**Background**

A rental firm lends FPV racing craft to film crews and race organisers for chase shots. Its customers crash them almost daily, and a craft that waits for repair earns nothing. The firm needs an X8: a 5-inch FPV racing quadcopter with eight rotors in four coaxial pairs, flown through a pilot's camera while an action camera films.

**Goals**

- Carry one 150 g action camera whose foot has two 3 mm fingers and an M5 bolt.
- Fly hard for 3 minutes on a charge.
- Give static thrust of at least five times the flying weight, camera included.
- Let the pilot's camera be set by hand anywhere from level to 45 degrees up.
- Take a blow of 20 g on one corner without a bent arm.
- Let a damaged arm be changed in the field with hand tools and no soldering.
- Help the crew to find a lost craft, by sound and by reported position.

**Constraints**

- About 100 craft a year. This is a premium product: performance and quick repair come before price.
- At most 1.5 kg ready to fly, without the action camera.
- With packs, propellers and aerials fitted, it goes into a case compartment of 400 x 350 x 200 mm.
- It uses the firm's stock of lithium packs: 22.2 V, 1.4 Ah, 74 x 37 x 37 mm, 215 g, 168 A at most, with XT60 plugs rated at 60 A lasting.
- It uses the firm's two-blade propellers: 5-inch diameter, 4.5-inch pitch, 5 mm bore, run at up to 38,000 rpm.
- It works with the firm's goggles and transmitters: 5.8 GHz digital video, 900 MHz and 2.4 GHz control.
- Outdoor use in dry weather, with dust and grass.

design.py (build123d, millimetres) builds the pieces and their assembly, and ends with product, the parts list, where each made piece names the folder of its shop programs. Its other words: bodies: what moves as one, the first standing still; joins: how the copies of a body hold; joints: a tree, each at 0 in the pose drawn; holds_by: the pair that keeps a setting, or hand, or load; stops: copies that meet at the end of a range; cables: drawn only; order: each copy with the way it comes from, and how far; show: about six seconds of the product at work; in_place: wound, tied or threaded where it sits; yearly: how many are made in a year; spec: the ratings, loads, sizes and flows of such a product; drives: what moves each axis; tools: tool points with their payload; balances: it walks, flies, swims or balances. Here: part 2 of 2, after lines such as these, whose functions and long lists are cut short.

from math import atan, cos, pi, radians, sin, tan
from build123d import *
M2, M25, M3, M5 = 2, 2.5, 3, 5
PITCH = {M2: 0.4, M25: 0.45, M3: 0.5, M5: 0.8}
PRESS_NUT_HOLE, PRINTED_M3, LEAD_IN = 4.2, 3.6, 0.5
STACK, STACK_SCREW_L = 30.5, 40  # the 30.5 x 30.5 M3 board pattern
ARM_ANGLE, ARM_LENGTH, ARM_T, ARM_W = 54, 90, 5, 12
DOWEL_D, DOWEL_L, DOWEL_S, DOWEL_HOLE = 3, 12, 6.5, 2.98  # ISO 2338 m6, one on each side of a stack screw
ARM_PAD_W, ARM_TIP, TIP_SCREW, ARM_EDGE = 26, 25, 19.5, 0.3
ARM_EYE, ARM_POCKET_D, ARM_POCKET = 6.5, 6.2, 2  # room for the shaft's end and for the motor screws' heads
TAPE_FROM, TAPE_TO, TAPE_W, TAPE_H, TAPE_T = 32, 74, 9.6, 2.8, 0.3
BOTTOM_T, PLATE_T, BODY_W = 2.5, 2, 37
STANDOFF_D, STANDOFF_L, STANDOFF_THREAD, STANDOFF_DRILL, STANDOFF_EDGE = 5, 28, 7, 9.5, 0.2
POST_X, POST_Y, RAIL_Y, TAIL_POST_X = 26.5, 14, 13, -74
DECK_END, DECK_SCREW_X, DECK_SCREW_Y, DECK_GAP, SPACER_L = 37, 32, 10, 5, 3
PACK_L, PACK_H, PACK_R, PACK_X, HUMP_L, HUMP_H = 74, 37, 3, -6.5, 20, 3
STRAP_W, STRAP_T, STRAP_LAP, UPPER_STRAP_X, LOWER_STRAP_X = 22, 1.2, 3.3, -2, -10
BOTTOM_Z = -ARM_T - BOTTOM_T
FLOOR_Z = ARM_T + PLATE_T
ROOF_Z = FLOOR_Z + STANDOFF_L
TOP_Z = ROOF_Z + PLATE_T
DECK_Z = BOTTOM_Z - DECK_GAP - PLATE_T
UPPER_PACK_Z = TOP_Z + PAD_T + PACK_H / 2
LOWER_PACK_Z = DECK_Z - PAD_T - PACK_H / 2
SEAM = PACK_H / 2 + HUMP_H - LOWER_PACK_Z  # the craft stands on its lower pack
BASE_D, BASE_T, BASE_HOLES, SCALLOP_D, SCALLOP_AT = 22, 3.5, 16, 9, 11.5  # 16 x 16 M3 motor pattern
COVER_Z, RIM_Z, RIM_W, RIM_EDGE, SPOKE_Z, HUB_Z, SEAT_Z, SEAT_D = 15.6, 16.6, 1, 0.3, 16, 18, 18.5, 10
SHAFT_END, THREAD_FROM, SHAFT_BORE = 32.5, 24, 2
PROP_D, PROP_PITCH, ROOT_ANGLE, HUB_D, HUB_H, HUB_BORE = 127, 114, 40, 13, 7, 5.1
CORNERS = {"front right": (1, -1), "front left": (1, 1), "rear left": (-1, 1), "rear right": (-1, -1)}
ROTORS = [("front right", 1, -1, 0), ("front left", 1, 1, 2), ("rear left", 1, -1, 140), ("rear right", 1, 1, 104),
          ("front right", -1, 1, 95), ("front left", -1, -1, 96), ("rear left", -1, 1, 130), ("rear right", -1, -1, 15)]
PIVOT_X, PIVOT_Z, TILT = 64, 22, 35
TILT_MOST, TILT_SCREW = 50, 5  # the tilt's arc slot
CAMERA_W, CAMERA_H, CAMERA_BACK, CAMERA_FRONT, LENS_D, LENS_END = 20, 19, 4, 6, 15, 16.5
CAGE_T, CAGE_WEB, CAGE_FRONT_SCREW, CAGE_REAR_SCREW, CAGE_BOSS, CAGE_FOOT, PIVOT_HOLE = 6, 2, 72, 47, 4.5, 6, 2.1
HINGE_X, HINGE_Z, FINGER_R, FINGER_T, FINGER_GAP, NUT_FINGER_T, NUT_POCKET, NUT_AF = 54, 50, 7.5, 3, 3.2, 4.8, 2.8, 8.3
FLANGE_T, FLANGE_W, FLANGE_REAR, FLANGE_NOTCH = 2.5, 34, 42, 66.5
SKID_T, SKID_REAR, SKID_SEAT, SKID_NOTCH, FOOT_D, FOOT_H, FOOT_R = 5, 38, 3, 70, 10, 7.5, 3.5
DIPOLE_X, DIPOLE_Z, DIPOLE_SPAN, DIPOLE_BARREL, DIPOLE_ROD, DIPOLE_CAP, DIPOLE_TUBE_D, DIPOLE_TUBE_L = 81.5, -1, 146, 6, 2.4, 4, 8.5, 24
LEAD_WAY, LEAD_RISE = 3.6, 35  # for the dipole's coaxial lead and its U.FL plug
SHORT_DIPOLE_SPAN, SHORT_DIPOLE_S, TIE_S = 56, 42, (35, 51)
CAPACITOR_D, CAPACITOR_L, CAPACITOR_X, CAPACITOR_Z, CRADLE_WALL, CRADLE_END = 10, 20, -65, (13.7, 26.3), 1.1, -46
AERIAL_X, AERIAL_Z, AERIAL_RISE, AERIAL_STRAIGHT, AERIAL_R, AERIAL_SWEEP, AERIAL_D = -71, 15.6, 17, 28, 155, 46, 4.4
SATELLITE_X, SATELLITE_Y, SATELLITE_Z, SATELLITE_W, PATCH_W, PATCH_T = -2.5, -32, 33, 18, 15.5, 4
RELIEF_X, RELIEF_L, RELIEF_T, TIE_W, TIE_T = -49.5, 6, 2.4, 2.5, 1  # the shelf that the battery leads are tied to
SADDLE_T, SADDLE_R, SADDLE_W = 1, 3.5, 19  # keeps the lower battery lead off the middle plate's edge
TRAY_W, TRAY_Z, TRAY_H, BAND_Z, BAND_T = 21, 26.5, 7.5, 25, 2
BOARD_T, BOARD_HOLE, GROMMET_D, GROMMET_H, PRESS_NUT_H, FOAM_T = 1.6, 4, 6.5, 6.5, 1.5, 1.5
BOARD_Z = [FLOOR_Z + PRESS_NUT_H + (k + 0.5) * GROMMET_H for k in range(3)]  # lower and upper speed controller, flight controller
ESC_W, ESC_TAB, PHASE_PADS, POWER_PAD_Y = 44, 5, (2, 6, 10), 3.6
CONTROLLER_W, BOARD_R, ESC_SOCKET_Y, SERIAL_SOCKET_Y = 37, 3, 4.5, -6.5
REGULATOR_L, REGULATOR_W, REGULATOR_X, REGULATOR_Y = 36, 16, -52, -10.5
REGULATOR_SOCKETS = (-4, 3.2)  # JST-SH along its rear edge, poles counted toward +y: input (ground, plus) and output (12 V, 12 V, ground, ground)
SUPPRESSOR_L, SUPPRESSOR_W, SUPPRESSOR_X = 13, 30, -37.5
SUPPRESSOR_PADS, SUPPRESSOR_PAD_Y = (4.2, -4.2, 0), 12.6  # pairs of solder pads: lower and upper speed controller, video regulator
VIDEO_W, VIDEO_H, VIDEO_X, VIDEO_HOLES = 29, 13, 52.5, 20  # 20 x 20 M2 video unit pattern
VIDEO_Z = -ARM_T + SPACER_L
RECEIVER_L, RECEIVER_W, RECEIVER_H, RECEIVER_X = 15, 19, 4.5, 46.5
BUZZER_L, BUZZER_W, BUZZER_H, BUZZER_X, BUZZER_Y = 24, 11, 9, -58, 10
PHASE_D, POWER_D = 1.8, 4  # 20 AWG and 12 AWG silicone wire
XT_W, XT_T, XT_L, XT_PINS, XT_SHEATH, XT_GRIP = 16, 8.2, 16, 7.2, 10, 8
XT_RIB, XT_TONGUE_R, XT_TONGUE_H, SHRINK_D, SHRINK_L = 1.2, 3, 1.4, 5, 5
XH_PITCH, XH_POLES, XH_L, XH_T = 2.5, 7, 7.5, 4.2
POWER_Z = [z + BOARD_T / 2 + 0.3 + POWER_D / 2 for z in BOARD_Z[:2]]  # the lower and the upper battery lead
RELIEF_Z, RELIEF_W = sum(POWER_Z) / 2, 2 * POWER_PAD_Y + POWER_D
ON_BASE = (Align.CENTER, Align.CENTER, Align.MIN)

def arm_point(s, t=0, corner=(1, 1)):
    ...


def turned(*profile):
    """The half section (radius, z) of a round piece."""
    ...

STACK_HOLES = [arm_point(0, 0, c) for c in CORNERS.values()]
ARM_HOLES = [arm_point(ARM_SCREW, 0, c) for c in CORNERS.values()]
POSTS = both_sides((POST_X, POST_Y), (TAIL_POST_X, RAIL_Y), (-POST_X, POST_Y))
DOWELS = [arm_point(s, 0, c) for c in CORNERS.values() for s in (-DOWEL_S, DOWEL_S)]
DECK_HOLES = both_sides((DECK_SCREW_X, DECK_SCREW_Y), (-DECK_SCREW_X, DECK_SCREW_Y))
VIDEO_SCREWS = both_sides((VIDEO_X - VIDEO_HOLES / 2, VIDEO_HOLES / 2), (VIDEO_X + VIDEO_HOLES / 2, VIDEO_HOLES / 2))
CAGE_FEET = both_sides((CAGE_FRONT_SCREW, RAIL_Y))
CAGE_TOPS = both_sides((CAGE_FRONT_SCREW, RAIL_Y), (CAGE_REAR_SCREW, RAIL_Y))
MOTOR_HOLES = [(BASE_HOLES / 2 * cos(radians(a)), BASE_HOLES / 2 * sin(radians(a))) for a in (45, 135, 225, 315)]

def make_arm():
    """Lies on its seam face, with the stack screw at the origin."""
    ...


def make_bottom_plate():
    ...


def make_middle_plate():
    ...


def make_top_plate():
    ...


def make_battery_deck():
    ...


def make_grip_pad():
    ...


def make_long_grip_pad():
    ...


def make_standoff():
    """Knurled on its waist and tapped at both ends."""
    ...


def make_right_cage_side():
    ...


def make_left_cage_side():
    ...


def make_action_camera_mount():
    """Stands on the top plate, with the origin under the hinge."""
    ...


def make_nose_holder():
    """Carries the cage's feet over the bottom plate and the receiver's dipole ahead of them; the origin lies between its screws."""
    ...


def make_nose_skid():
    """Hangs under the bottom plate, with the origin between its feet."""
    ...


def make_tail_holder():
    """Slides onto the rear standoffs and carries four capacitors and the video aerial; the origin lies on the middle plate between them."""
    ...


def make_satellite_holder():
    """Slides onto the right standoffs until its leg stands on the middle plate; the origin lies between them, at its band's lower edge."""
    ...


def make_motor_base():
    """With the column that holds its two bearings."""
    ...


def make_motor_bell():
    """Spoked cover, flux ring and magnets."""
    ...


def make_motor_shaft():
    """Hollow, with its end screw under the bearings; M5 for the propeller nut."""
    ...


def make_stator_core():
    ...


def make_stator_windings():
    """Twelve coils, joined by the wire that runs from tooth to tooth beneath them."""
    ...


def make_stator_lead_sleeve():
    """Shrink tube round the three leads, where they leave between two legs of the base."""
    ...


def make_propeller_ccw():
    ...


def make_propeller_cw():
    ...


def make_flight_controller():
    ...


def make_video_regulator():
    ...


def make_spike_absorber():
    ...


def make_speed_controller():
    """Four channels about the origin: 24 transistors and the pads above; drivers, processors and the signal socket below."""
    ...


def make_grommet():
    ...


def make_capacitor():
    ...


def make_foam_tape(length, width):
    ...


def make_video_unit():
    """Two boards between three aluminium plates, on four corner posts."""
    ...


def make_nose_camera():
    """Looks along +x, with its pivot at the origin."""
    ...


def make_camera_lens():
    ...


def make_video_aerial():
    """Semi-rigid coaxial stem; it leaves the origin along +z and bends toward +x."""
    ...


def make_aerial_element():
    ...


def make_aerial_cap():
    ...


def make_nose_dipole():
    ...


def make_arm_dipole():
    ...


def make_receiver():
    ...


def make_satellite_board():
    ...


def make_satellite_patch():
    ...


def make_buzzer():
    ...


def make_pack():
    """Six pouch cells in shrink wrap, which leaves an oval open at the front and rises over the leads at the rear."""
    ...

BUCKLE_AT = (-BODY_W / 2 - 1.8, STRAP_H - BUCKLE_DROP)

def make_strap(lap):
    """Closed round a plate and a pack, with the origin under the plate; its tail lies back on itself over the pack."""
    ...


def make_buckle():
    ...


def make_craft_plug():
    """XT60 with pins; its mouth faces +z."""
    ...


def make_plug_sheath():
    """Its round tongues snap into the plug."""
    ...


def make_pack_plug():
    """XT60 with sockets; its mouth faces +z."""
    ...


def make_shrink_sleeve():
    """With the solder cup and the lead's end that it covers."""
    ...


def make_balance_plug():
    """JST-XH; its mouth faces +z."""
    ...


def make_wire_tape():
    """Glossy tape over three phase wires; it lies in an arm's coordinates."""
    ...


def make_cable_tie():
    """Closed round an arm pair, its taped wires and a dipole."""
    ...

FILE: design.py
def make_lead_tie():
    """Closed round both battery leads and through the tail holder's shelf, which takes the pull on the plugs."""
    height = POWER_Z[1] - POWER_Z[0] + POWER_D
    with BuildPart() as tie:
        with BuildSketch(Plane.YZ):
            RectangleRounded(RELIEF_W + 2 * TIE_T, height + 2 * TIE_T, POWER_D / 2 + TIE_T)
            RectangleRounded(RELIEF_W, height, POWER_D / 2, mode=Mode.SUBTRACT)
        extrude(amount=TIE_W / 2, both=True)
        with Locations((0, 0, -height / 2 - 1.8)):
            Box(4.7, 5, 3.6)
    return tie.part


# ---- Fasteners

def make_screw(d, length, head_d, head_h, key, button):
    r = head_d / 2
    with BuildPart() as screw:
        with BuildSketch(Plane.XZ):
            with BuildLine():
                Polyline((0.4 * r, head_h), (0, head_h), (0, -length), (0.38 * d, -length), (d / 2, 0.12 * d - length), (d / 2, 0), (r, 0), (r, 0.15 * head_h))
                if button:
                    RadiusArc((0.4 * r, head_h), (r, 0.15 * head_h), 1.1 * r)
                else:
                    Polyline((r, 0.15 * head_h), (r, 0.9 * head_h), (r - 0.1 * head_h, head_h), (0.4 * r, head_h))
            make_face()
        revolve()
        with BuildSketch(Plane.XY.offset(head_h)):
            RegularPolygon(key / 2, 6, major_radius=False)
        extrude(amount=-0.6 * head_h, mode=Mode.SUBTRACT)
    return screw.part


def make_button_screw(length):
    return make_screw(M3, length, 5.7, 1.65, 2, button=True)


def make_cap_screw(d, length):
    return make_screw(d, length, *{M2: (3.8, 2, 1.5), M25: (4.5, 2.5, 2)}[d], button=False)


def make_dowel():
    with BuildPart() as dowel:
        Cylinder(DOWEL_D / 2, DOWEL_L, align=ON_BASE)
        chamfer(dowel.edges().filter_by(GeomType.CIRCLE), 0.3)
    return dowel.part


def make_lock_nut(d, flange=0):
    flats, body, height = {M25: (5, 2, 2.75), M3: (5.5, 2.4, 4), M5: (8, 4.7, 6.2)}[d]
    r = flats / 2
    with BuildPart() as nut:
        with BuildSketch():
            RegularPolygon(r, 6, major_radius=False)
        extrude(amount=body)
        revolve(turned((0, 0), (r, 0), (1.2 * r, 0.16 * r), (1.2 * r, body - 0.16 * r), (r, body), (0, body)), mode=Mode.INTERSECT)
        revolve(turned((0, body), (0.94 * r, body), (0.94 * r, height - 0.14 * r), (0.8 * r, height), (0, height)))
        if flange:
            revolve(turned((0, 0), (flange / 2, 0), (flange / 2, 0.7), (r - 0.2, 1.4), (0, 1.4)))
        Hole(d / 2)
    return nut.part


def make_press_nut():
    with BuildPart() as nut:
        revolve(turned((M3 / 2, -0.9), (PRESS_NUT_HOLE / 2, -0.9), (PRESS_NUT_HOLE / 2, 0), (3.15, 0), (3.15, PRESS_NUT_H), (M3 / 2, PRESS_NUT_H)))
    return nut.part


def make_ring(bore, outside, height):
    with BuildPart() as ring:
        Cylinder(outside / 2, height, align=ON_BASE)
        Hole(bore / 2)
    return ring.part


# ---- Places

DOWN = (180, 0, 0)


def at(x, y, z, turn=(0, 0, 0)):
    return Location((x, y, SEAM + z), turn)


def aimed(point, way, across):
    """A place whose +z points that way, with its +x as near to across as it can be."""
    way = Vector(way).normalized()
    return Location(Plane(at(*point).position, Vector(across) - way * way.dot(Vector(across)), way))


def arm_place(corner, side):
    root, motor = (Vector(arm_point(s, 0, CORNERS[corner])) for s in (0, ARM_LENGTH))
    return aimed((root.X, root.Y, 0), (0, 0, side), motor - root)


ARMS = [arm_place(corner, side) for corner, side, _, _ in ROTORS]
MOTORS = [arm * Pos(ARM_LENGTH, 0, ARM_T) for arm in ARMS]
PROPELLERS = [Location((motor * Pos(0, 0, SEAT_Z + HUB_H / 2)).position, (0, 0, rotor[3])) for motor, rotor in zip(MOTORS, ROTORS)]
CAMERA = at(PIVOT_X, 0, PIVOT_Z, (0, -TILT, 0))
DIPOLE_FEED = at(DIPOLE_X, 0, DIPOLE_Z, (0, LEAD_RISE - 90, 0))
AERIAL = at(AERIAL_X, 0, AERIAL_Z, (0, AERIAL_RISE - 90, 0))
AERIAL_TIP = AERIAL * Pos(AERIAL_R, 0, AERIAL_STRAIGHT) * Rot(0, AERIAL_SWEEP, 0) * Pos(-AERIAL_R, 0, 0)
STRAPS = [at(UPPER_STRAP_X, 0, ROOF_Z), at(LOWER_STRAP_X, 0, DECK_Z + PLATE_T, DOWN)]
CAPACITORS = [aimed((CAPACITOR_X, y, z), (1, 0, 0), (0, 0, 1)) for z in CAPACITOR_Z for y in (-RAIL_Y, RAIL_Y)]
REGULATOR = aimed((REGULATOR_X, REGULATOR_Y, ARM_T - FOAM_T), (0, 0, -1), (-1, 0, 0))
SUPPRESSOR = at(SUPPRESSOR_X, 0, FLOOR_Z + FOAM_T)
CRAFT_PLUGS = [aimed((-119, 8, -5), (-15, 0, -7), (0, -2, -1)), aimed((-99, -9, 39.5), (-15, -3, 6), (0, 2, 5))]
PACK_PLUGS = [aimed((-70, 12, -37.5), (0, 0, 1), (-1, 3, 0)), aimed((-93, 13, 80), (-8, 5.5, 2), (6, 5, 6))]
BALANCE_PLUGS = [aimed((-71, -26, -47.5), (-10, -3, -1), (1, 0, 4)), aimed((-48, -8, 57), (0, 0, -1), (0, -1, 0))]

if __name__ == "__main__":
    arm, tape, standoff, dowel, foam, tie = make_arm(), make_wire_tape(), make_standoff(), make_dowel(), make_foam_tape(10, 10), make_cable_tie()
    base, core, windings, sleeve = make_motor_base(), make_stator_core(), make_stator_windings(), make_stator_lead_sleeve()
    shaft, bell, clockwise, anticlockwise = make_motor_shaft(), make_motor_bell(), make_propeller_cw(), make_propeller_ccw()
    esc, grommet, capacitor, pack, buckle = make_speed_controller(), make_grommet(), make_capacitor(), make_pack(), make_buckle()
    craft_plug, sheath, pack_plug, balance_plug = make_craft_plug(), make_plug_sheath(), make_pack_plug(), make_balance_plug()
    m3 = {length: make_button_screw(length) for length in (6, 8, 12, 16, 20, STACK_SCREW_L)}
    tip_screw, video_screw, camera_screw = make_cap_screw(M25, 16), make_cap_screw(M2, 12), make_cap_screw(M2, 5)
    upper_nut, lower_nut, tip_nut, stack_nut, press_nut = make_lock_nut(M5, 11), make_lock_nut(M5), make_lock_nut(M25), make_lock_nut(M3), make_press_nut()
    board_tape = make_foam_tape(SUPPRESSOR_L, SUPPRESSOR_W)  # keeps the boards off the frame, which conducts
    deck_spacer, video_spacer, shrink = make_ring(3.2, 6, DECK_GAP), make_ring(2.2, 4, SPACER_L), make_shrink_sleeve()
    assembly = Compound(children=[
        at(0, 0, BOTTOM_Z) * make_bottom_plate(),  # Bottom plate-1
        at(0, 0, ARM_T) * make_middle_plate(),  # Middle plate-1
        at(0, 0, ROOF_Z) * make_top_plate(),  # Top plate-1
        at(0, 0, DECK_Z + PLATE_T, DOWN) * make_battery_deck(),  # Battery deck-1
        *[place * arm for place in ARMS],  # Arm
        *[at(x, y, BOTTOM_Z) * dowel for x, y in DOWELS],  # Arm dowel
        *[place * tape for place in ARMS],  # Wire tape
        *[at(x, y, FLOOR_Z) * standoff for x, y in POSTS],  # Standoff
        at(PIVOT_X, -CAMERA_W / 2, PIVOT_Z, (90, 0, 0)) * make_right_cage_side(),  # Right cage side-1
        at(PIVOT_X, CAMERA_W / 2, PIVOT_Z, (-90, 0, 0)) * make_left_cage_side(),  # Left cage side-1
        at(HINGE_X, 0, TOP_Z) * make_action_camera_mount(),  # Action camera mount-1
        at(CAGE_FRONT_SCREW, 0, 0) * make_nose_holder(),  # Nose holder-1
        at(CAGE_FRONT_SCREW, 0, BOTTOM_Z) * make_nose_skid(),  # Nose skid-1
        at(TAIL_POST_X, 0, FLOOR_Z) * make_tail_holder(),  # Tail holder-1
        at(0, -POST_Y, BAND_Z) * make_satellite_holder(),  # Satellite holder-1
        *[motor * base for motor in MOTORS],  # Motor base
        *[motor * core for motor in MOTORS],  # Stator core
        *[motor * windings for motor in MOTORS],  # Stator windings
        *[motor * sleeve for motor in MOTORS],  # Stator lead sleeve
        *[motor * shaft for motor in MOTORS],  # Motor shaft
        *[motor * bell for motor in MOTORS],  # Motor bell
        *[motor * Location((x, y, ARM_POCKET - ARM_T), DOWN) * m3[6] for motor in MOTORS for x, y in MOTOR_HOLES],  # Motor screw, thread lock
        *[place * clockwise for place, rotor in zip(PROPELLERS, ROTORS) if rotor[2] < 0],  # Propeller CW
        *[place * anticlockwise for place, rotor in zip(PROPELLERS, ROTORS) if rotor[2] > 0],  # Propeller CCW
        *[motor * Pos(0, 0, SEAT_Z + HUB_H) * upper_nut for motor in MOTORS[:4]],  # Upper propeller nut
        *[motor * Pos(0, 0, SEAT_Z + HUB_H) * lower_nut for motor in MOTORS[4:]],  # Lower propeller nut
        *[motor * Pos(TIP_SCREW, 0, 0) * tip_screw for motor in MOTORS[:4]],  # Tip screw
        *[motor * Pos(TIP_SCREW, 0, 0) * tip_nut for motor in MOTORS[4:]],  # Tip nut
        *[at(x, y, FLOOR_Z) * press_nut for x, y in STACK_HOLES + ARM_HOLES],  # Press nut
        *[at(x, y, -ARM_T) * press_nut for x, y in DECK_HOLES],  # Press nut
        *[at(x, y, BOTTOM_Z, DOWN) * m3[16] for x, y in ARM_HOLES],  # Arm screw, thread lock
        *[at(x, y, BOTTOM_Z, DOWN) * m3[STACK_SCREW_L] for x, y in STACK_HOLES],  # Stack screw
        *[at(x, y, BOARD_Z[2] + GROMMET_H / 2) * stack_nut for x, y in STACK_HOLES],  # Stack nut
        *[at(x, y, ARM_T, DOWN) * m3[8] for x, y in POSTS],  # Plate screw, thread lock
        *[at(x, y, TOP_Z) * m3[8] for x, y in POSTS],  # Plate screw, thread lock
        *[at(x, y, TOP_Z + FLANGE_T) * m3[8] for x, y in CAGE_TOPS],  # Plate screw, thread lock
        *[at(x, y, BOTTOM_Z - SKID_SEAT, DOWN) * m3[20] for x, y in CAGE_FEET],  # Cage screw, thread lock
        *[at(x, y, DECK_Z, DOWN) * m3[12] for x, y in DECK_HOLES],  # Deck screw, thread lock
        *[at(x, y, DECK_Z + PLATE_T) * deck_spacer for x, y in DECK_HOLES],  # Deck spacer
        *[at(0, 0, z) * esc for z in BOARD_Z[:2]],  # Speed controller
        at(0, 0, BOARD_Z[2] - BOARD_T / 2) * make_flight_controller(),  # Flight controller-1
        *[at(x, y, z) * grommet for z in BOARD_Z for x, y in STACK_HOLES],  # Grommet
        *[place * capacitor for place in CAPACITORS],  # Capacitor
        REGULATOR * make_video_regulator(),  # Video regulator-1
        SUPPRESSOR * make_spike_absorber(),  # Spike absorber-1
        *[place * Pos(0, 0, -FOAM_T) * board_tape for place in (REGULATOR * Rot(0, 0, 90), SUPPRESSOR)],  # Board tape
        at(RELIEF_X, 0, RELIEF_Z) * make_lead_tie(),  # Lead tie-1
        at(RECEIVER_X, 0, VIDEO_Z + VIDEO_H) * foam,  # Foam tape-1
        at(BUZZER_X, BUZZER_Y, ARM_T, DOWN) * foam,  # Foam tape-2
        at(VIDEO_X, 0, VIDEO_Z) * make_video_unit(),  # Video unit-1
        *[at(x, y, -ARM_T) * video_spacer for x, y in VIDEO_SCREWS],  # Video spacer
        *[at(x, y, BOTTOM_Z - 2, DOWN) * video_screw for x, y in VIDEO_SCREWS],  # Video screw, thread lock
        CAMERA * make_nose_camera(),  # Nose camera-1
        CAMERA * make_camera_lens(),  # Camera lens-1
        *[CAMERA * Location((0, y * (CAMERA_W / 2 + CAGE_WEB), z), (-90 * y, 0, 0)) * camera_screw for y in (-1, 1) for z in (0, -TILT_SCREW)],  # Camera screw, thread lock
        AERIAL * make_video_aerial(),  # Video aerial-1
        AERIAL_TIP * make_aerial_element(),  # Aerial element-1
        AERIAL_TIP * make_aerial_cap(),  # Aerial cap-1
        at(RECEIVER_X, 0, VIDEO_Z + VIDEO_H + FOAM_T) * make_receiver(),  # Receiver-1
        at(DIPOLE_X, 0, DIPOLE_Z, (90, 0, 0)) * make_nose_dipole(),  # Nose dipole-1
        ARMS[2] * Location((SHORT_DIPOLE_S, (ARM_W + DIPOLE_CAP) / 2, 0), (0, 90, 0)) * make_arm_dipole(),  # Arm dipole-1
        *[ARMS[2] * Pos(s, 0, 0) * tie for s in TIE_S],  # Cable tie
        at(SATELLITE_X, SATELLITE_Y, SATELLITE_Z) * make_satellite_board(),  # Satellite module-1
        at(SATELLITE_X, SATELLITE_Y, SATELLITE_Z) * make_satellite_patch(),  # Satellite patch-1
        at(BUZZER_X, BUZZER_Y, ARM_T - FOAM_T, DOWN) * make_buzzer(),  # Buzzer-1
        at(0, 0, DECK_Z, DOWN) * make_grip_pad(),  # Grip pad-1
        at(0, 0, TOP_Z) * make_long_grip_pad(),  # Long grip pad-1
        *[place * pack for place in (at(PACK_X, 0, UPPER_PACK_Z), at(PACK_X, 0, LOWER_PACK_Z, DOWN))],  # Battery pack
        STRAPS[0] * make_strap(STRAP_LAP),  # Strap-1
        STRAPS[0] * Pos(0, *BUCKLE_AT) * buckle,  # Buckle-1
        STRAPS[1] * make_strap(STRAP_T),  # Short strap-1
        STRAPS[1] * Pos(0, *BUCKLE_AT) * buckle,  # Short strap buckle-1
        *[place * craft_plug for place in CRAFT_PLUGS],  # Craft plug
        *[place * sheath for place in CRAFT_PLUGS],  # Plug sheath
        *[place * pack_plug for place in PACK_PLUGS],  # Pack plug
        *[place * Pos(-XT_PINS / 2, 0, -SHRINK_L) * shrink for place in PACK_PLUGS],  # Plus sleeve
        *[place * Pos(XT_PINS / 2, 0, -SHRINK_L) * shrink for place in PACK_PLUGS],  # Minus sleeve
        *[place * balance_plug for place in BALANCE_PLUGS],  # Balance plug
    ])


# ---- Product

def copies(name, first, last=None):
    return [f"{name}-{n}" for n in range(first, (last or first) + 1)]


def put(names, way, travel=60):
    return {"put": names, "from": list(way), "travel": travel}


def group(name, way, steps, travel=60):
    return [{"group": name, "steps": steps}, put([f"@{name}"], way, travel)]


def tapped(d, start, end, male=False):
    return {"male": male, "d": d, "pitch": PITCH[d], "from": list(start), "to": list(end)}


def made(folder, material, finish, **more):
    return {"folder": folder, "material": material, "finish": finish, **more}


def bought(name, material, finish, grams, **more):
    return {"bought": name, "material": material, "finish": finish, "grams": grams, **more}


def rotor_name(i):
    return f"{ROTORS[i][0]} {'upper' if ROTORS[i][1] > 0 else 'lower'} rotor"


def propeller_of(i):
    return f"Propeller {'CCW' if ROTORS[i][2] > 0 else 'CW'}-{sum(r[2] == ROTORS[i][2] for r in ROTORS[:i + 1])}"


def nut_of(i):
    return f"{'Upper' if ROTORS[i][1] > 0 else 'Lower'} propeller nut-{i % 4 + 1}"


def rotor_copies(i):
    return [f"Motor shaft-{i + 1}", f"Motor bell-{i + 1}", propeller_of(i), nut_of(i)]


def arm_steps(i):
    """A motor is screwed to its arm from the seam side."""
    n, out, seam = i + 1, (0, 0, ROTORS[i][1]), (0, 0, -ROTORS[i][1])
    motor = [f"{name}-{n}" for name in ("Motor base", "Stator core", "Stator windings", "Stator lead sleeve", "Motor shaft", "Motor bell")]
    return [{"put": [f"Arm-{n}"]}, put(motor, out, 20), put(copies("Motor screw, thread lock", 4 * n - 3, 4 * n), seam, 15)]


def arm_pair_steps(i):
    return [*arm_steps(i), *group(f"lower arm {i + 1}", BELOW, arm_steps(i + 4), 20), put([f"Tip screw-{i + 1}"], ABOVE, 25), put([f"Tip nut-{i + 1}"], BELOW, 15)]


def stack_steps(k, board):
    return group(f"board {k + 1}", ABOVE, [{"put": [board]}, put(copies("Grommet", 4 * k + 1, 4 * k + 4), ABOVE, 10)], 40)


def way_of(place, axis=(0, 0, 1)):
    return tuple((place * Pos(*axis)).position - place.position)


ABOVE, BELOW, AHEAD, BEHIND, LEFT, RIGHT = (0, 0, 1), (0, 0, -1), (1, 0, 0), (-1, 0, 0), (0, 1, 0), (0, -1, 0)
EIGHT = range(len(ROTORS))
PLATE, ALLOY = "aluminium 6061-T6", "aluminium 7075-T6"
PRINTED, RUBBER = "PA12", "rubber EPDM"
POLYMER, ANODISED, BLACK_STEEL, SMOKE = "#17181b plastic", "#1f2022 anodised aluminium", "blackened steel", "#363f4e plastic"
INSULATION = {"red": "#d2352a", "black": "#141416", "grey": "#55585c", "yellow": "#d8c25a", "white": "#dcdcd6"}
MOTOR_UNIT = "brushless outrunner motor 2408, 2500 KV, shaft 5, sensorless, 22.2 V, 50 A peak"
PROPELLER_UNIT = "two-blade propeller 5 x 4.5, bore 5"
CAMERA_UNIT, AERIAL_UNIT = "digital FPV camera 20 mm, 3.3 V", "video antenna 5.8 GHz, circular polarised, 150 mm"
TIE_UNIT = "cable tie 2.5 x 100, nylon, 80 N"
SATELLITE_UNIT, PLUG_UNIT, PACK_PLUG_UNIT = "GNSS module 18 x 18, 5 V", "XT60H plug with pins and sheath, 60 A", "XT60 plug with sockets and shrink sleeves, 60 A"
STRAP_UNIT, SHORT_STRAP_UNIT = (f"battery strap 22 x {length}, hook and loop, steel buckle" for length in (250, 220))


def lead(d, colour, *corners, start="frame"):
    """A wire of diameter d along these corners, each rounded as widely as its legs allow."""
    points = [Vector(p) for p in corners]
    legs = [b - a for a, b in zip(points, points[1:])]
    room = [leg.length / (1 if k in (0, len(legs) - 1) else 2) for k, leg in enumerate(legs)]
    way = [(points[0], legs[0])]
    for k, corner in enumerate(points[1:-1]):
        reach = min(room[k], room[k + 1], 8 * d)
        way += [(corner - legs[k].normalized() * reach, legs[k]), (corner + legs[k + 1].normalized() * reach, legs[k + 1])]
    way.append((points[-1], legs[-1]))
    way = [way[0]] + [b for a, b in zip(way, way[1:]) if (b[0] - a[0]).length > 0.01]
    return {"d": d, "finish": f"{INSULATION[colour]} plastic",
            "through": [["frame" if k else start, list(p + Vector(0, 0, SEAM)), list(leg.normalized())] for k, (p, leg) in enumerate(way)]}


def on(place, x, y, z):
    return (place * Pos(x, y, z)).position - Vector(0, 0, SEAM)


def phase_wires(i):
    """Along the arm under its tape, then up beside the stack to a speed controller's pads."""
    corner, side = CORNERS[ROTORS[i][0]], ROTORS[i][1]
    pad_z, wires = BOARD_Z[side > 0] + BOARD_T / 2 + 0.3 + PHASE_D / 2, []
    for k, x in enumerate(PHASE_PADS):
        t, z = (1 - k) * (PHASE_D + 0.1), side * (ARM_T + PHASE_D / 2 + 0.1)
        along = lambda s: (*arm_point(s, t, corner), z)
        beside = lambda y, height: (corner[0] * x, corner[1] * y, height)
        climb = [along(23), beside(33 - 2 * k, pad_z)] if side > 0 else [along(25), beside(39 - 2.3 * k, z), beside(30, pad_z)]
        wires.append(lead(PHASE_D, "black", along(TAPE_TO), *climb, beside(ESC_W / 2 - 2, pad_z)))
    return wires


def power_wires(way, colour):
    """One pole of the pack leads and the craft's leads, and what hangs on them; way 1 is plus, on the left."""
    y, pin, rear = way * POWER_PAD_Y, way * XT_PINS / 2, PACK_X - PACK_L / 2
    pad_x, tops = -ESC_W / 2 - 2, [z + BOARD_T / 2 + 0.3 for z in BOARD_Z[:2]]
    (low, high), saddle = POWER_Z, FLOOR_Z + SADDLE_T + POWER_D / 2
    rise = [(-61, y, high), (-74, -3, 25.5)] if way > 0 else [(-56.5, y, high), (-66, y - 0.6, 29.5)]
    into = lambda plug: [on(plug, -pin, 0, z) for z in (-XT_SHEATH - 5, 4 - XT_SHEATH, 0)]
    wires = [lead(POWER_D, colour, (pad_x, y, low), (-57, y, low), (-69, y, saddle), (-88, y, saddle), *into(CRAFT_PLUGS[0])),
             lead(POWER_D, colour, (pad_x, y, high), *rise, *into(CRAFT_PLUGS[1])),
             lead(POWER_D, colour, (rear, -10 - pin, -53.5), on(PACK_PLUGS[0], -pin, 0, -18), on(PACK_PLUGS[0], -pin, 0, -SHRINK_L)),
             lead(POWER_D, colour, (rear, 2 - 2.5 * way, 73.5), (-64, -pin, 73.5 - way), on(PACK_PLUGS[1], -pin, 0, -13), on(PACK_PLUGS[1], -pin, 0, -SHRINK_L))]
    for n, top in enumerate(tops):  # from a pad to the capacitor on its side, and on over the battery lead to the other
        far, near = (on(can, 0, 2.5 * way, CAPACITOR_L - 0.3) for can in CAPACITORS[2 * n:2 * n + 2][::way])
        x, over = CRADLE_END + 5.6 + 1.3 * way, max(top + POWER_D + 1.2, near.Z + 1.4 * way)
        wires += [lead(1.2, colour, near, near + Vector(5, 0, 0), (pad_x - 7, 10 * way, top + 1.5), (pad_x - 1, y + 2.6 * way, top + 0.6)),
                  lead(1.2, colour, far, (x, far.Y, over), (x, near.Y, over), near)]
    pads = [on(SUPPRESSOR, x, way * SUPPRESSOR_PAD_Y, BOARD_T) for x in SUPPRESSOR_PADS]
    wires += [lead(1.2, colour, pad, (pad.X, pad.Y, top + 1), (pad_x + 1, y + 2.4 * way, top + 0.6)) for pad, top in zip(pads, tops)]
    feed, out = (on(REGULATOR, REGULATOR_L / 2, socket + pole / 2, BOARD_T + 1.5) for socket, pole in zip(REGULATOR_SOCKETS, (way, -way)))  # plus is pole 2 of each socket
    under = 2.4 + 0.6 * way
    return wires + [lead(1, colour, pads[2], pads[2] + Vector(0, 0, 3.5), (-44, 6.8 * way, 12), (-46, 5.5 * way, 8), (-53, 3.8 * way, 8), (-57, 1.6 * way, 8),
                         (-59, 1.6 * way, under), (way - 78, 1.6 * way, under), (way - 78, feed.Y, feed.Z + 1), feed),
                    lead(1, colour, out, (-way - 81, out.Y, out.Z - 1), (-way - 81, way / 2, -2.5), (20, way / 2, -2.5), (31, way / 2 - 4.5, 2), (VIDEO_REAR, way / 2 - 4.5, 2))]


def balance_wires(k):
    rear, pole, colour = PACK_X - PACK_L / 2, (k - (XH_POLES - 1) / 2) * XH_PITCH, "red" if k == XH_POLES - 1 else "black"
    low, high = BALANCE_PLUGS
    y = on(high, pole, 0, 0).Y
    return [lead(1.2, colour, (rear, -12, -46 + 0.5 * pole), (rear - 8, -14, -46 + 0.5 * pole), on(low, pole, 0, -6), on(low, pole, 0, 0)),
            lead(1.2, colour, (rear, y, 71), (rear - 8.5, y, 69), on(high, pole, 0, -3), on(high, pole, 0, 0))]


EDGE, VIDEO_REAR, RECEIVER_REAR = CONTROLLER_W / 2, VIDEO_X - VIDEO_W / 2 + 1.5, RECEIVER_X - RECEIVER_L / 2
UPPER_SOCKET_Z, LOWER_SOCKET_Z, RECEIVER_Z = BOARD_Z[2] + BOARD_T / 2 + 1.5, BOARD_Z[2] - BOARD_T / 2 - 1.5, VIDEO_Z + VIDEO_H + FOAM_T + RECEIVER_H / 2
ESC_SOCKET_Z = [z - BOARD_T / 2 - 1.5 for z in BOARD_Z[:2]]

# Supply rails, with a common ground. Plugging in is the only switch, apart from the buzzer's off button; the radio arms and disarms the motors.
#   22.2 V from each pack: XT60, 12 AWG, to one speed controller, its two capacitors and its fused half of the spike absorber.
#     6 A in a hover; the flight controller limits the throttle to 165 A a pack for three seconds and 60 A lasting, which its four motors share,
#     and caps each motor at 38,000 rpm
#   12 V 1 A: video regulator, fed from the lower pack through a 2 A fuse on the spike absorber, for the video unit, which feeds the nose camera
#   5 V 0.6 A: flight controller, fed from both packs through its two eight-wire leads, for receiver, satellite module and buzzer, whose own cell it charges
#   3.3 V 0.2 A: flight controller, for its processor, inertial sensor and barometer
# The packs have no fuse or protection board of their own: the flight controller reads their volts and amperes and sounds the buzzer.
# Lower motors: three 20 AWG wires each to the lower speed controller, 65 A a channel; upper motors likewise to the upper one.
# The motors have no brakes or encoders. Receiver, satellite module and video unit each have a serial port of the flight controller.
# Its JST-SH sockets: eight poles for the speed controllers, six for the video unit, three for the buzzer, and four (5 V, ground, TX, RX) for receiver and satellite module.
CABLES = [
    *(wire for i in EIGHT for wire in phase_wires(i)),
    *power_wires(1, "red"), *power_wires(-1, "black"),
    *(wire for k in range(XH_POLES) for wire in balance_wires(k)),
    # Flat eight-wire leads to the lower and the upper speed controller
    lead(1, "grey", (EDGE, ESC_SOCKET_Y, UPPER_SOCKET_Z), (29, ESC_SOCKET_Y, UPPER_SOCKET_Z), (29, 0, ESC_SOCKET_Z[0]), (ESC_W / 2, 0, ESC_SOCKET_Z[0])),
    lead(1, "grey", (EDGE, ESC_SOCKET_Y, LOWER_SOCKET_Z), (26, ESC_SOCKET_Y, LOWER_SOCKET_Z), (26, 0, ESC_SOCKET_Z[1]), (ESC_W / 2, 0, ESC_SOCKET_Z[1])),
    # Receiver and its two dipoles
    *(lead(0.9, colour, (EDGE, SERIAL_SOCKET_Y + y, UPPER_SOCKET_Z), (24, SERIAL_SOCKET_Y + y, UPPER_SOCKET_Z), (27, SERIAL_SOCKET_Y + y - 1, 19 + y),
           (34, SERIAL_SOCKET_Y + y, RECEIVER_Z), (RECEIVER_REAR, SERIAL_SOCKET_Y + y, RECEIVER_Z))
      for y, colour in ((-1.5, "red"), (-0.5, "black"), (0.5, "yellow"), (1.5, "white"))),
    lead(1.1, "black", on(DIPOLE_FEED, 0, 0, DIPOLE_BARREL / 2), on(DIPOLE_FEED, 0, 0, 14), (73.5, 7, 13.5), (72.5, 18, 13.5), (35, 17, RECEIVER_Z),
         (34, 7, RECEIVER_Z), (RECEIVER_REAR, 7, RECEIVER_Z)),
    lead(1.1, "black", on(ARMS[2], SHORT_DIPOLE_S + 3, ARM_W / 2 + DIPOLE_CAP, 0), on(ARMS[2], SHORT_DIPOLE_S, 12.5, 0), on(ARMS[2], 0, 12.5, 0), (-17, 2, 0), (28, 2, 0),
         (35, 5, 2), (35, 5, RECEIVER_Z), (RECEIVER_REAR, 5, RECEIVER_Z)),
    # Video unit: serial lead, camera and aerial
    lead(1, "grey", (EDGE, SERIAL_SOCKET_Y, LOWER_SOCKET_Z), (24, SERIAL_SOCKET_Y + 3, LOWER_SOCKET_Z), (33, -3, 7.5), (VIDEO_REAR, -3, 7.5)),
    lead(1.6, "black", on(CAMERA, -CAMERA_BACK, 0, 5), on(CAMERA, -CAMERA_BACK - 5, 0, 5), (43, 0, 24), (31.5, 0, 21), (31.5, 0, 7.5), (VIDEO_REAR, 0, 7.5), start="nose camera"),
    lead(1.4, "black", on(AERIAL, 0, 0, 0), on(AERIAL, 0, 0, -12), (-53, 0, 1.5), (VIDEO_REAR, -1, 1.5)),
    # Satellite module and buzzer
    lead(1, "grey", (0, SATELLITE_Y - 3, SATELLITE_Z - 1.5), (0, SATELLITE_Y + 1, SATELLITE_Z - 1.5), (0, -24, UPPER_SOCKET_Z), (0, -EDGE, UPPER_SOCKET_Z)),
    lead(1, "grey", (BUZZER_X + BUZZER_L / 2, BUZZER_Y, 2), (-39, BUZZER_Y + 2, 2), (-38, 21.5, 2), (-38, 21.5, UPPER_SOCKET_Z), (-27, 0, UPPER_SOCKET_Z), (-EDGE, 0, UPPER_SOCKET_Z)),
]

TAPED = {"Board tape-1": ("Video regulator-1", "Middle plate-1"), "Board tape-2": ("Spike absorber-1", "Middle plate-1"),
         "Foam tape-1": ("Receiver-1", "Video unit-1"), "Foam tape-2": ("Buzzer-1", "Middle plate-1")}

product = {
    "name": "X8 coaxial FPV racing quadcopter drone, 5 inch",
    "yearly": 100,
    "balances": True,
    "pieces": {
        "Bottom plate": made("bottom_plate", PLATE, ANODISED),
        "Middle plate": made("middle_plate", PLATE, ANODISED),
        "Top plate": made("top_plate", PLATE, ANODISED),
        "Battery deck": made("battery_deck", PLATE, ANODISED),
        "Arm": made("arm", ALLOY, ANODISED),
        "Standoff": made("standoff", PLATE, ANODISED,
                         threads=[tapped(M3, (0, 0, 0), (0, 0, STANDOFF_THREAD)), tapped(M3, (0, 0, STANDOFF_L), (0, 0, STANDOFF_L - STANDOFF_THREAD))]),
        "Right cage side": made("right_cage_side", ALLOY, "#37383a anodised aluminium"),
        "Left cage side": made("left_cage_side", ALLOY, "#37383a anodised aluminium"),
        "Action camera mount": made("action_camera_mount", PRINTED, POLYMER),
        "Nose holder": made("nose_holder", PRINTED, POLYMER),
        "Nose skid": made("nose_skid", PRINTED, POLYMER),
        "Tail holder": made("tail_holder", PRINTED, POLYMER),
        "Satellite holder": made("satellite_holder", PRINTED, POLYMER),
        "Grip pad": made("grip_pad", RUBBER, "black rubber"),
        "Long grip pad": made("long_grip_pad", RUBBER, "black rubber"),
        "Flight controller": made("flight_controller", "FR4", "black plastic"),
        "Video regulator": made("video_regulator", "FR4", "black plastic"),
        "Spike absorber": made("spike_absorber", "FR4", "black plastic"),
        "Motor base": bought(MOTOR_UNIT, "aluminium", ANODISED, 5.5, threads=[tapped(M3, (x, y, 0), (x, y, BASE_T)) for x, y in MOTOR_HOLES]),
        "Stator core": bought(MOTOR_UNIT, "electrical steel", "#4f5a50 paint", 10.5),
        "Stator windings": bought(MOTOR_UNIT, "copper", "copper", 8),
        "Stator lead sleeve": bought(MOTOR_UNIT, "rubber", "black rubber", 0.3),
        "Motor bell": bought(MOTOR_UNIT, "aluminium and steel", ANODISED, 14.5),
        "Motor shaft": bought(MOTOR_UNIT, "titanium", "stainless steel", 2, threads=[tapped(M5, (0, 0, THREAD_FROM), (0, 0, SHAFT_END), male=True)]),
        "Propeller CW": bought(f"{PROPELLER_UNIT}, clockwise", "PC", SMOKE, 2.5),
        "Propeller CCW": bought(f"{PROPELLER_UNIT}, anticlockwise", "PC", SMOKE, 2.5),
        "Speed controller": bought("four-channel sensorless brushless speed controller, 32 bit, 65 A a channel, 33.6 V, 30.5 x 30.5", "FR4", "#1a2030 plastic", 19),
        "Grommet": bought("stack grommet M3, 6.5 x 6.5, for a 4 mm hole", "silicone", "#30343a rubber", 0.15),
        "Capacitor": bought("low-ESR electrolytic capacitor 470 uF 50 V, 10 x 20", "aluminium", "#2b3140 plastic", 2.6),
        "Foam tape": bought("double-sided acrylic foam tape 10 x 10 x 1.5, for 120 C", "foam", "black foam", 0.05),
        "Board tape": bought("double-sided foam tape 30 x 13 x 1.5", "foam", "black foam", 0.2),
        "Video unit": bought("digital video transmitter 5.8 GHz, 12 V 9 W, 20 x 20", "aluminium", "#74736e anodised aluminium", 19,
                             threads=[tapped(M2, (x - VIDEO_X, y, 0), (x - VIDEO_X, y, 6)) for x, y in VIDEO_SCREWS]),
        "Nose camera": bought(CAMERA_UNIT, "aluminium", ANODISED, 7.5,
                              threads=[tapped(M2, (0, y * CAMERA_W / 2, z), (0, y * (CAMERA_W / 2 - 4), z)) for y in (-1, 1) for z in (0, -TILT_SCREW)]),
        "Camera lens": bought(CAMERA_UNIT, "glass", "#39424f glass", 0.1),
        "Video aerial": bought(AERIAL_UNIT, "PVC", "black plastic", 5),
        "Aerial element": bought(AERIAL_UNIT, "FR4", "#1b2b3c plastic", 1),
        "Aerial cap": bought(AERIAL_UNIT, "PC", "clear", 0.9),
        "Receiver": bought("dual-band diversity radio receiver, 5 V, in shrink tube", "FR4", "black plastic", 2.5),
        "Nose dipole": bought("sleeved dipole antenna 900 MHz", "PVC", "black plastic", 3.4),
        "Arm dipole": bought("sleeved dipole antenna 2.4 GHz", "PVC", "black plastic", 1.2),
        "Satellite module": bought(SATELLITE_UNIT, "FR4", "#2a2d30 plastic", 1.6),
        "Satellite patch": bought(SATELLITE_UNIT, "ceramic", "#c89a62 plastic", 3.4),
        "Buzzer": bought("finder buzzer with driver, off button and own 40 mAh lithium cell, sounds when unplugged, 5 V 0.2 W", "ABS", "black plastic", 4.2),
        "Battery pack": bought("lithium polymer battery pack 6S 22.2 V 1.4 Ah 120C", "lithium polymer", "#83868a plastic", 215),
        "Strap": bought(STRAP_UNIT, "fabric", "black fabric", 5),
        "Buckle": bought(STRAP_UNIT, "steel", "chrome", 1.1),
        "Short strap": bought(SHORT_STRAP_UNIT, "fabric", "black fabric", 4.4),
        "Short strap buckle": bought(SHORT_STRAP_UNIT, "steel", "chrome", 1.1),
        "Craft plug": bought(PLUG_UNIT, "PA6", "#e0a010 plastic", 3.3),
        "Plug sheath": bought(PLUG_UNIT, "PA6", "#45464c plastic", 0.7),
        "Pack plug": bought(PACK_PLUG_UNIT, "PA6", "#e8b030 plastic", 3.3),
        "Plus sleeve": bought(PACK_PLUG_UNIT, "polyolefin", f"{INSULATION['red']} plastic", 0.05),
        "Minus sleeve": bought(PACK_PLUG_UNIT, "polyolefin", f"{INSULATION['black']} plastic", 0.05),
        "Balance plug": bought("JST-XH plug, 7 poles", "PA6", "white plastic", 0.5),
        "Wire tape": bought("PVC insulating tape, 42 long", "PVC", "#101216 plastic", 0.3, flexible=True),
        "Cable tie": bought(TIE_UNIT, "pa66", "black plastic", 0.3, flexible=True),
        "Lead tie": bought(TIE_UNIT, "pa66", "black plastic", 0.3, flexible=True),
        "Deck spacer": bought("aluminium round spacer M3 x 5, plain, outside 6", "aluminium", ANODISED, 0.27),
        "Video spacer": bought("aluminium round spacer M2 x 3, plain, outside 4", "aluminium", ANODISED, 0.07),
        "Arm dowel": {"bought": "ISO2338 3x12"},
        "Motor screw, thread lock": {"bought": "ISO7380 M3x6", "finish": BLACK_STEEL},
        "Plate screw, thread lock": {"bought": "ISO7380 M3x8", "finish": BLACK_STEEL},
        "Deck screw, thread lock": {"bought": "ISO7380 M3x12", "finish": BLACK_STEEL},
        "Arm screw, thread lock": {"bought": "ISO7380 M3x16", "finish": BLACK_STEEL},
        "Cage screw, thread lock": {"bought": "ISO7380 M3x20", "finish": BLACK_STEEL},
        "Stack screw": bought("button head stack screw M3 x 40, fully threaded, 12.9", "steel", BLACK_STEEL, 1.9, threads=[tapped(M3, (0, 0, 0), (0, 0, -STACK_SCREW_L), male=True)]),
        "Tip screw": {"bought": "ISO4762 M2.5x16", "finish": BLACK_STEEL},
        "Video screw, thread lock": {"bought": "ISO4762 M2x12", "finish": BLACK_STEEL},
        "Camera screw, thread lock": {"bought": "ISO4762 M2x5", "finish": BLACK_STEEL},  # a nylon patch, so that the tilt can be set again
        "Tip nut": {"bought": "ISO10511 M2.5", "finish": "zinc steel"},
        "Stack nut": {"bought": "ISO10511 M3"},
        "Press nut": {"bought": "CLINCH M3"},
        "Lower propeller nut": {"bought": "ISO7040 M5", "finish": "copper"},
        "Upper propeller nut": bought("flanged nylon-insert lock nut M5", "aluminium", ANODISED, 0.8, threads=[tapped(M5, (0, 0, 0), (0, 0, 4.7))]),
    },
    "bodies": {"frame": ["Bottom plate-1"], **{rotor_name(i): rotor_copies(i) for i in EIGHT},
               "nose camera": ["Nose camera-1", "Camera lens-1", *copies("Camera screw, thread lock", 1, 4)]},
    "joins": [
        *([f"Wire tape-{i + 1}", f"Arm-{i + 1}", "glue"] for i in EIGHT),
        *([dowel, "Bottom plate-1", "press"] for dowel in copies("Arm dowel", 1, 8)),
        *([nut, "Middle plate-1", "press"] for nut in copies("Press nut", 1, 8)),
        *([nut, "Bottom plate-1", "press"] for nut in copies("Press nut", 9, 12)),
        *([can, "Tail holder-1", "glue"] for can in copies("Capacitor", 1, 4)),
        *(["Tail holder-1", post, "press"] for post in ("Standoff-3", "Standoff-4")),
        *(["Satellite holder-1", post, "press"] for post in ("Standoff-1", "Standoff-5")),
        ["Video aerial-1", "Tail holder-1", "press"], ["Nose dipole-1", "Nose holder-1", "press"],
        ["Satellite module-1", "Satellite holder-1", "glue"],
        *([tape, piece, "glue"] for tape, pair in TAPED.items() for piece in pair),
        ["Long grip pad-1", "Top plate-1", "glue"], ["Grip pad-1", "Battery deck-1", "glue"],
        ["Lead tie-1", "Tail holder-1", "tie"],
        # The straps are drawn tight through their buckles and closed by hook and loop
        ["Strap-1", "Top plate-1", "tie"], ["Strap-1", "Battery pack-1", "tie"], ["Short strap-1", "Battery deck-1", "tie"], ["Short strap-1", "Battery pack-2", "tie"],
        *([tie, piece, "tie"] for tie in copies("Cable tie", 1, 2) for piece in ("Arm-3", "Arm dipole-1")),
    ],
    "joints": [
        *({"name": rotor_name(i), "type": "hinge", "on": "frame", "moves": rotor_name(i), "at": list(MOTORS[i].position), "axis": [0, 0, 1]} for i in EIGHT),
        {"name": "camera tilt", "type": "hinge", "on": "frame", "moves": "nose camera", "at": list(CAMERA.position), "axis": [0, -1, 0],
         "range": [-TILT, TILT_MOST - TILT], "holds_by": ["Camera screw, thread lock-2", "Right cage side-1"]},
    ],
    "stops": [{"joint": "camera tilt", "at": end, "between": ["Camera screw, thread lock-2", "Right cage side-1"]} for end in (-TILT, TILT_MOST - TILT)],
    # Direct drive, 3.8 mN m an ampere: 26 A lasting and 50 A at peak; 38,000 rpm under load
    "drives": [{"joint": rotor_name(i), "by": [f"Stator core-{i + 1}", f"Motor bell-{i + 1}"], "rated": 0.1, "peak": 0.19, "speed": 38000 * 6} for i in EIGHT],
    "tools": [{"on": "Action camera mount-1", "at": [HINGE_X, 0, SEAM + HINGE_Z], "payload_kg": 0.15}],
    "cables": CABLES,
    "order": [
        {"put": ["Bottom plate-1"]}, put(copies("Press nut", 9, 12), ABOVE, 10), put(copies("Arm dowel", 1, 8), ABOVE, 10),
        *group("middle deck", ABOVE, [{"put": ["Middle plate-1"]}, put(copies("Press nut", 1, 8), ABOVE, 10), put(copies("Standoff", 1, 6), ABOVE, 10),
                                      put(copies("Plate screw, thread lock", 1, 6), BELOW, 15), put(["Board tape-1"], BELOW, 10), put(["Video regulator-1"], BELOW, 10)]),
        # The stack screws stay a turn loose until each arm pair has slid in over its dowels and has its own screw
        put(copies("Stack screw", 1, 4), BELOW),
        *(step for i in range(4) for step in (*group(f"arm pair {i + 1}", way_of(ARMS[i], AHEAD), arm_pair_steps(i)), put([f"Arm screw, thread lock-{i + 1}"], BELOW))),
        *stack_steps(0, "Speed controller-1"), *stack_steps(1, "Speed controller-2"), *stack_steps(2, "Flight controller-1"), put(copies("Stack nut", 1, 4), ABOVE, 20),
        put(copies("Wire tape", 1, 4), ABOVE), put(copies("Wire tape", 5, 8), BELOW),
        put(["Board tape-2"], ABOVE), put(["Spike absorber-1"], ABOVE), put(["Foam tape-2"], BELOW), put(["Buzzer-1"], BELOW),
        *group("tail", ABOVE, [{"put": ["Tail holder-1"]}, put(copies("Capacitor", 1, 4), AHEAD, 30)]),
        put(["Video aerial-1", "Aerial element-1", "Aerial cap-1"], way_of(AERIAL), 40),
        *group("satellite", ABOVE, [{"put": ["Satellite holder-1"]}, put(["Satellite module-1", "Satellite patch-1"], ABOVE, 15)]),
        put(copies("Video spacer", 1, 4), ABOVE), put(["Video unit-1"], ABOVE), put(["Nose skid-1"], BELOW), put(copies("Video screw, thread lock", 1, 4), BELOW),
        put(["Foam tape-1"], ABOVE), put(["Receiver-1"], ABOVE),
        *group("nose", ABOVE, [{"put": ["Nose holder-1"]}, put(["Nose dipole-1"], RIGHT, 100)]),
        *group("cage", ABOVE, [{"put": ["Nose camera-1", "Camera lens-1"]}, put(["Right cage side-1"], RIGHT, 15), put(["Left cage side-1"], LEFT, 15),
                               put(copies("Camera screw, thread lock", 1, 2), RIGHT, 15), put(copies("Camera screw, thread lock", 3, 4), LEFT, 15)]),
        put(copies("Cage screw, thread lock", 1, 2), BELOW), put(copies("Deck spacer", 1, 4), BELOW), put(["Battery deck-1"], BELOW), put(copies("Deck screw, thread lock", 1, 4), BELOW),
        put(["Arm dipole-1"], way_of(ARMS[2], LEFT), 10), {"put": [*copies("Cable tie", 1, 2), "Lead tie-1"], "in_place": "tied"},
        put(["Top plate-1"], ABOVE), put(["Action camera mount-1"], ABOVE), put(copies("Plate screw, thread lock", 7, 16), ABOVE),
        put(["Long grip pad-1"], ABOVE), put(["Grip pad-1"], BELOW),
        *(step for i in EIGHT for step in (put([propeller_of(i)], (0, 0, ROTORS[i][1]), 30), put([nut_of(i)], (0, 0, ROTORS[i][1]), 20))),
        put(["Battery pack-1"], ABOVE), put(["Battery pack-2"], BELOW),
        {"put": ["Strap-1", "Buckle-1"], "in_place": "wound"}, {"put": ["Short strap-1", "Short strap buckle-1"], "in_place": "wound"},
        *(put([f"Craft plug-{n}", f"Plug sheath-{n}"], BEHIND, 20) for n in (1, 2)),
        *(put([f"Pack plug-{n}", f"Plus sleeve-{n}", f"Minus sleeve-{n}"], BEHIND, 20) for n in (1, 2)), put(copies("Balance plug", 1, 2), RIGHT, 30),
    ],
    "show": [
        {"move": {"camera tilt": -TILT}, "seconds": 0.8}, {"move": {"camera tilt": TILT_MOST - TILT}, "seconds": 0.8},
        {"move": {rotor_name(i): 540 * ROTORS[i][2] for i in EIGHT}, "seconds": 1.5},
        {"move": {rotor_name(i): 3600 * ROTORS[i][2] for i in EIGHT}, "seconds": 3, "steady": True},
    ],
    "spec": {
        "grams": 1170,
        "volts": 22.2, "run_hours": 0.05, "use": "outdoor", "rpm": 38000,
    },
}
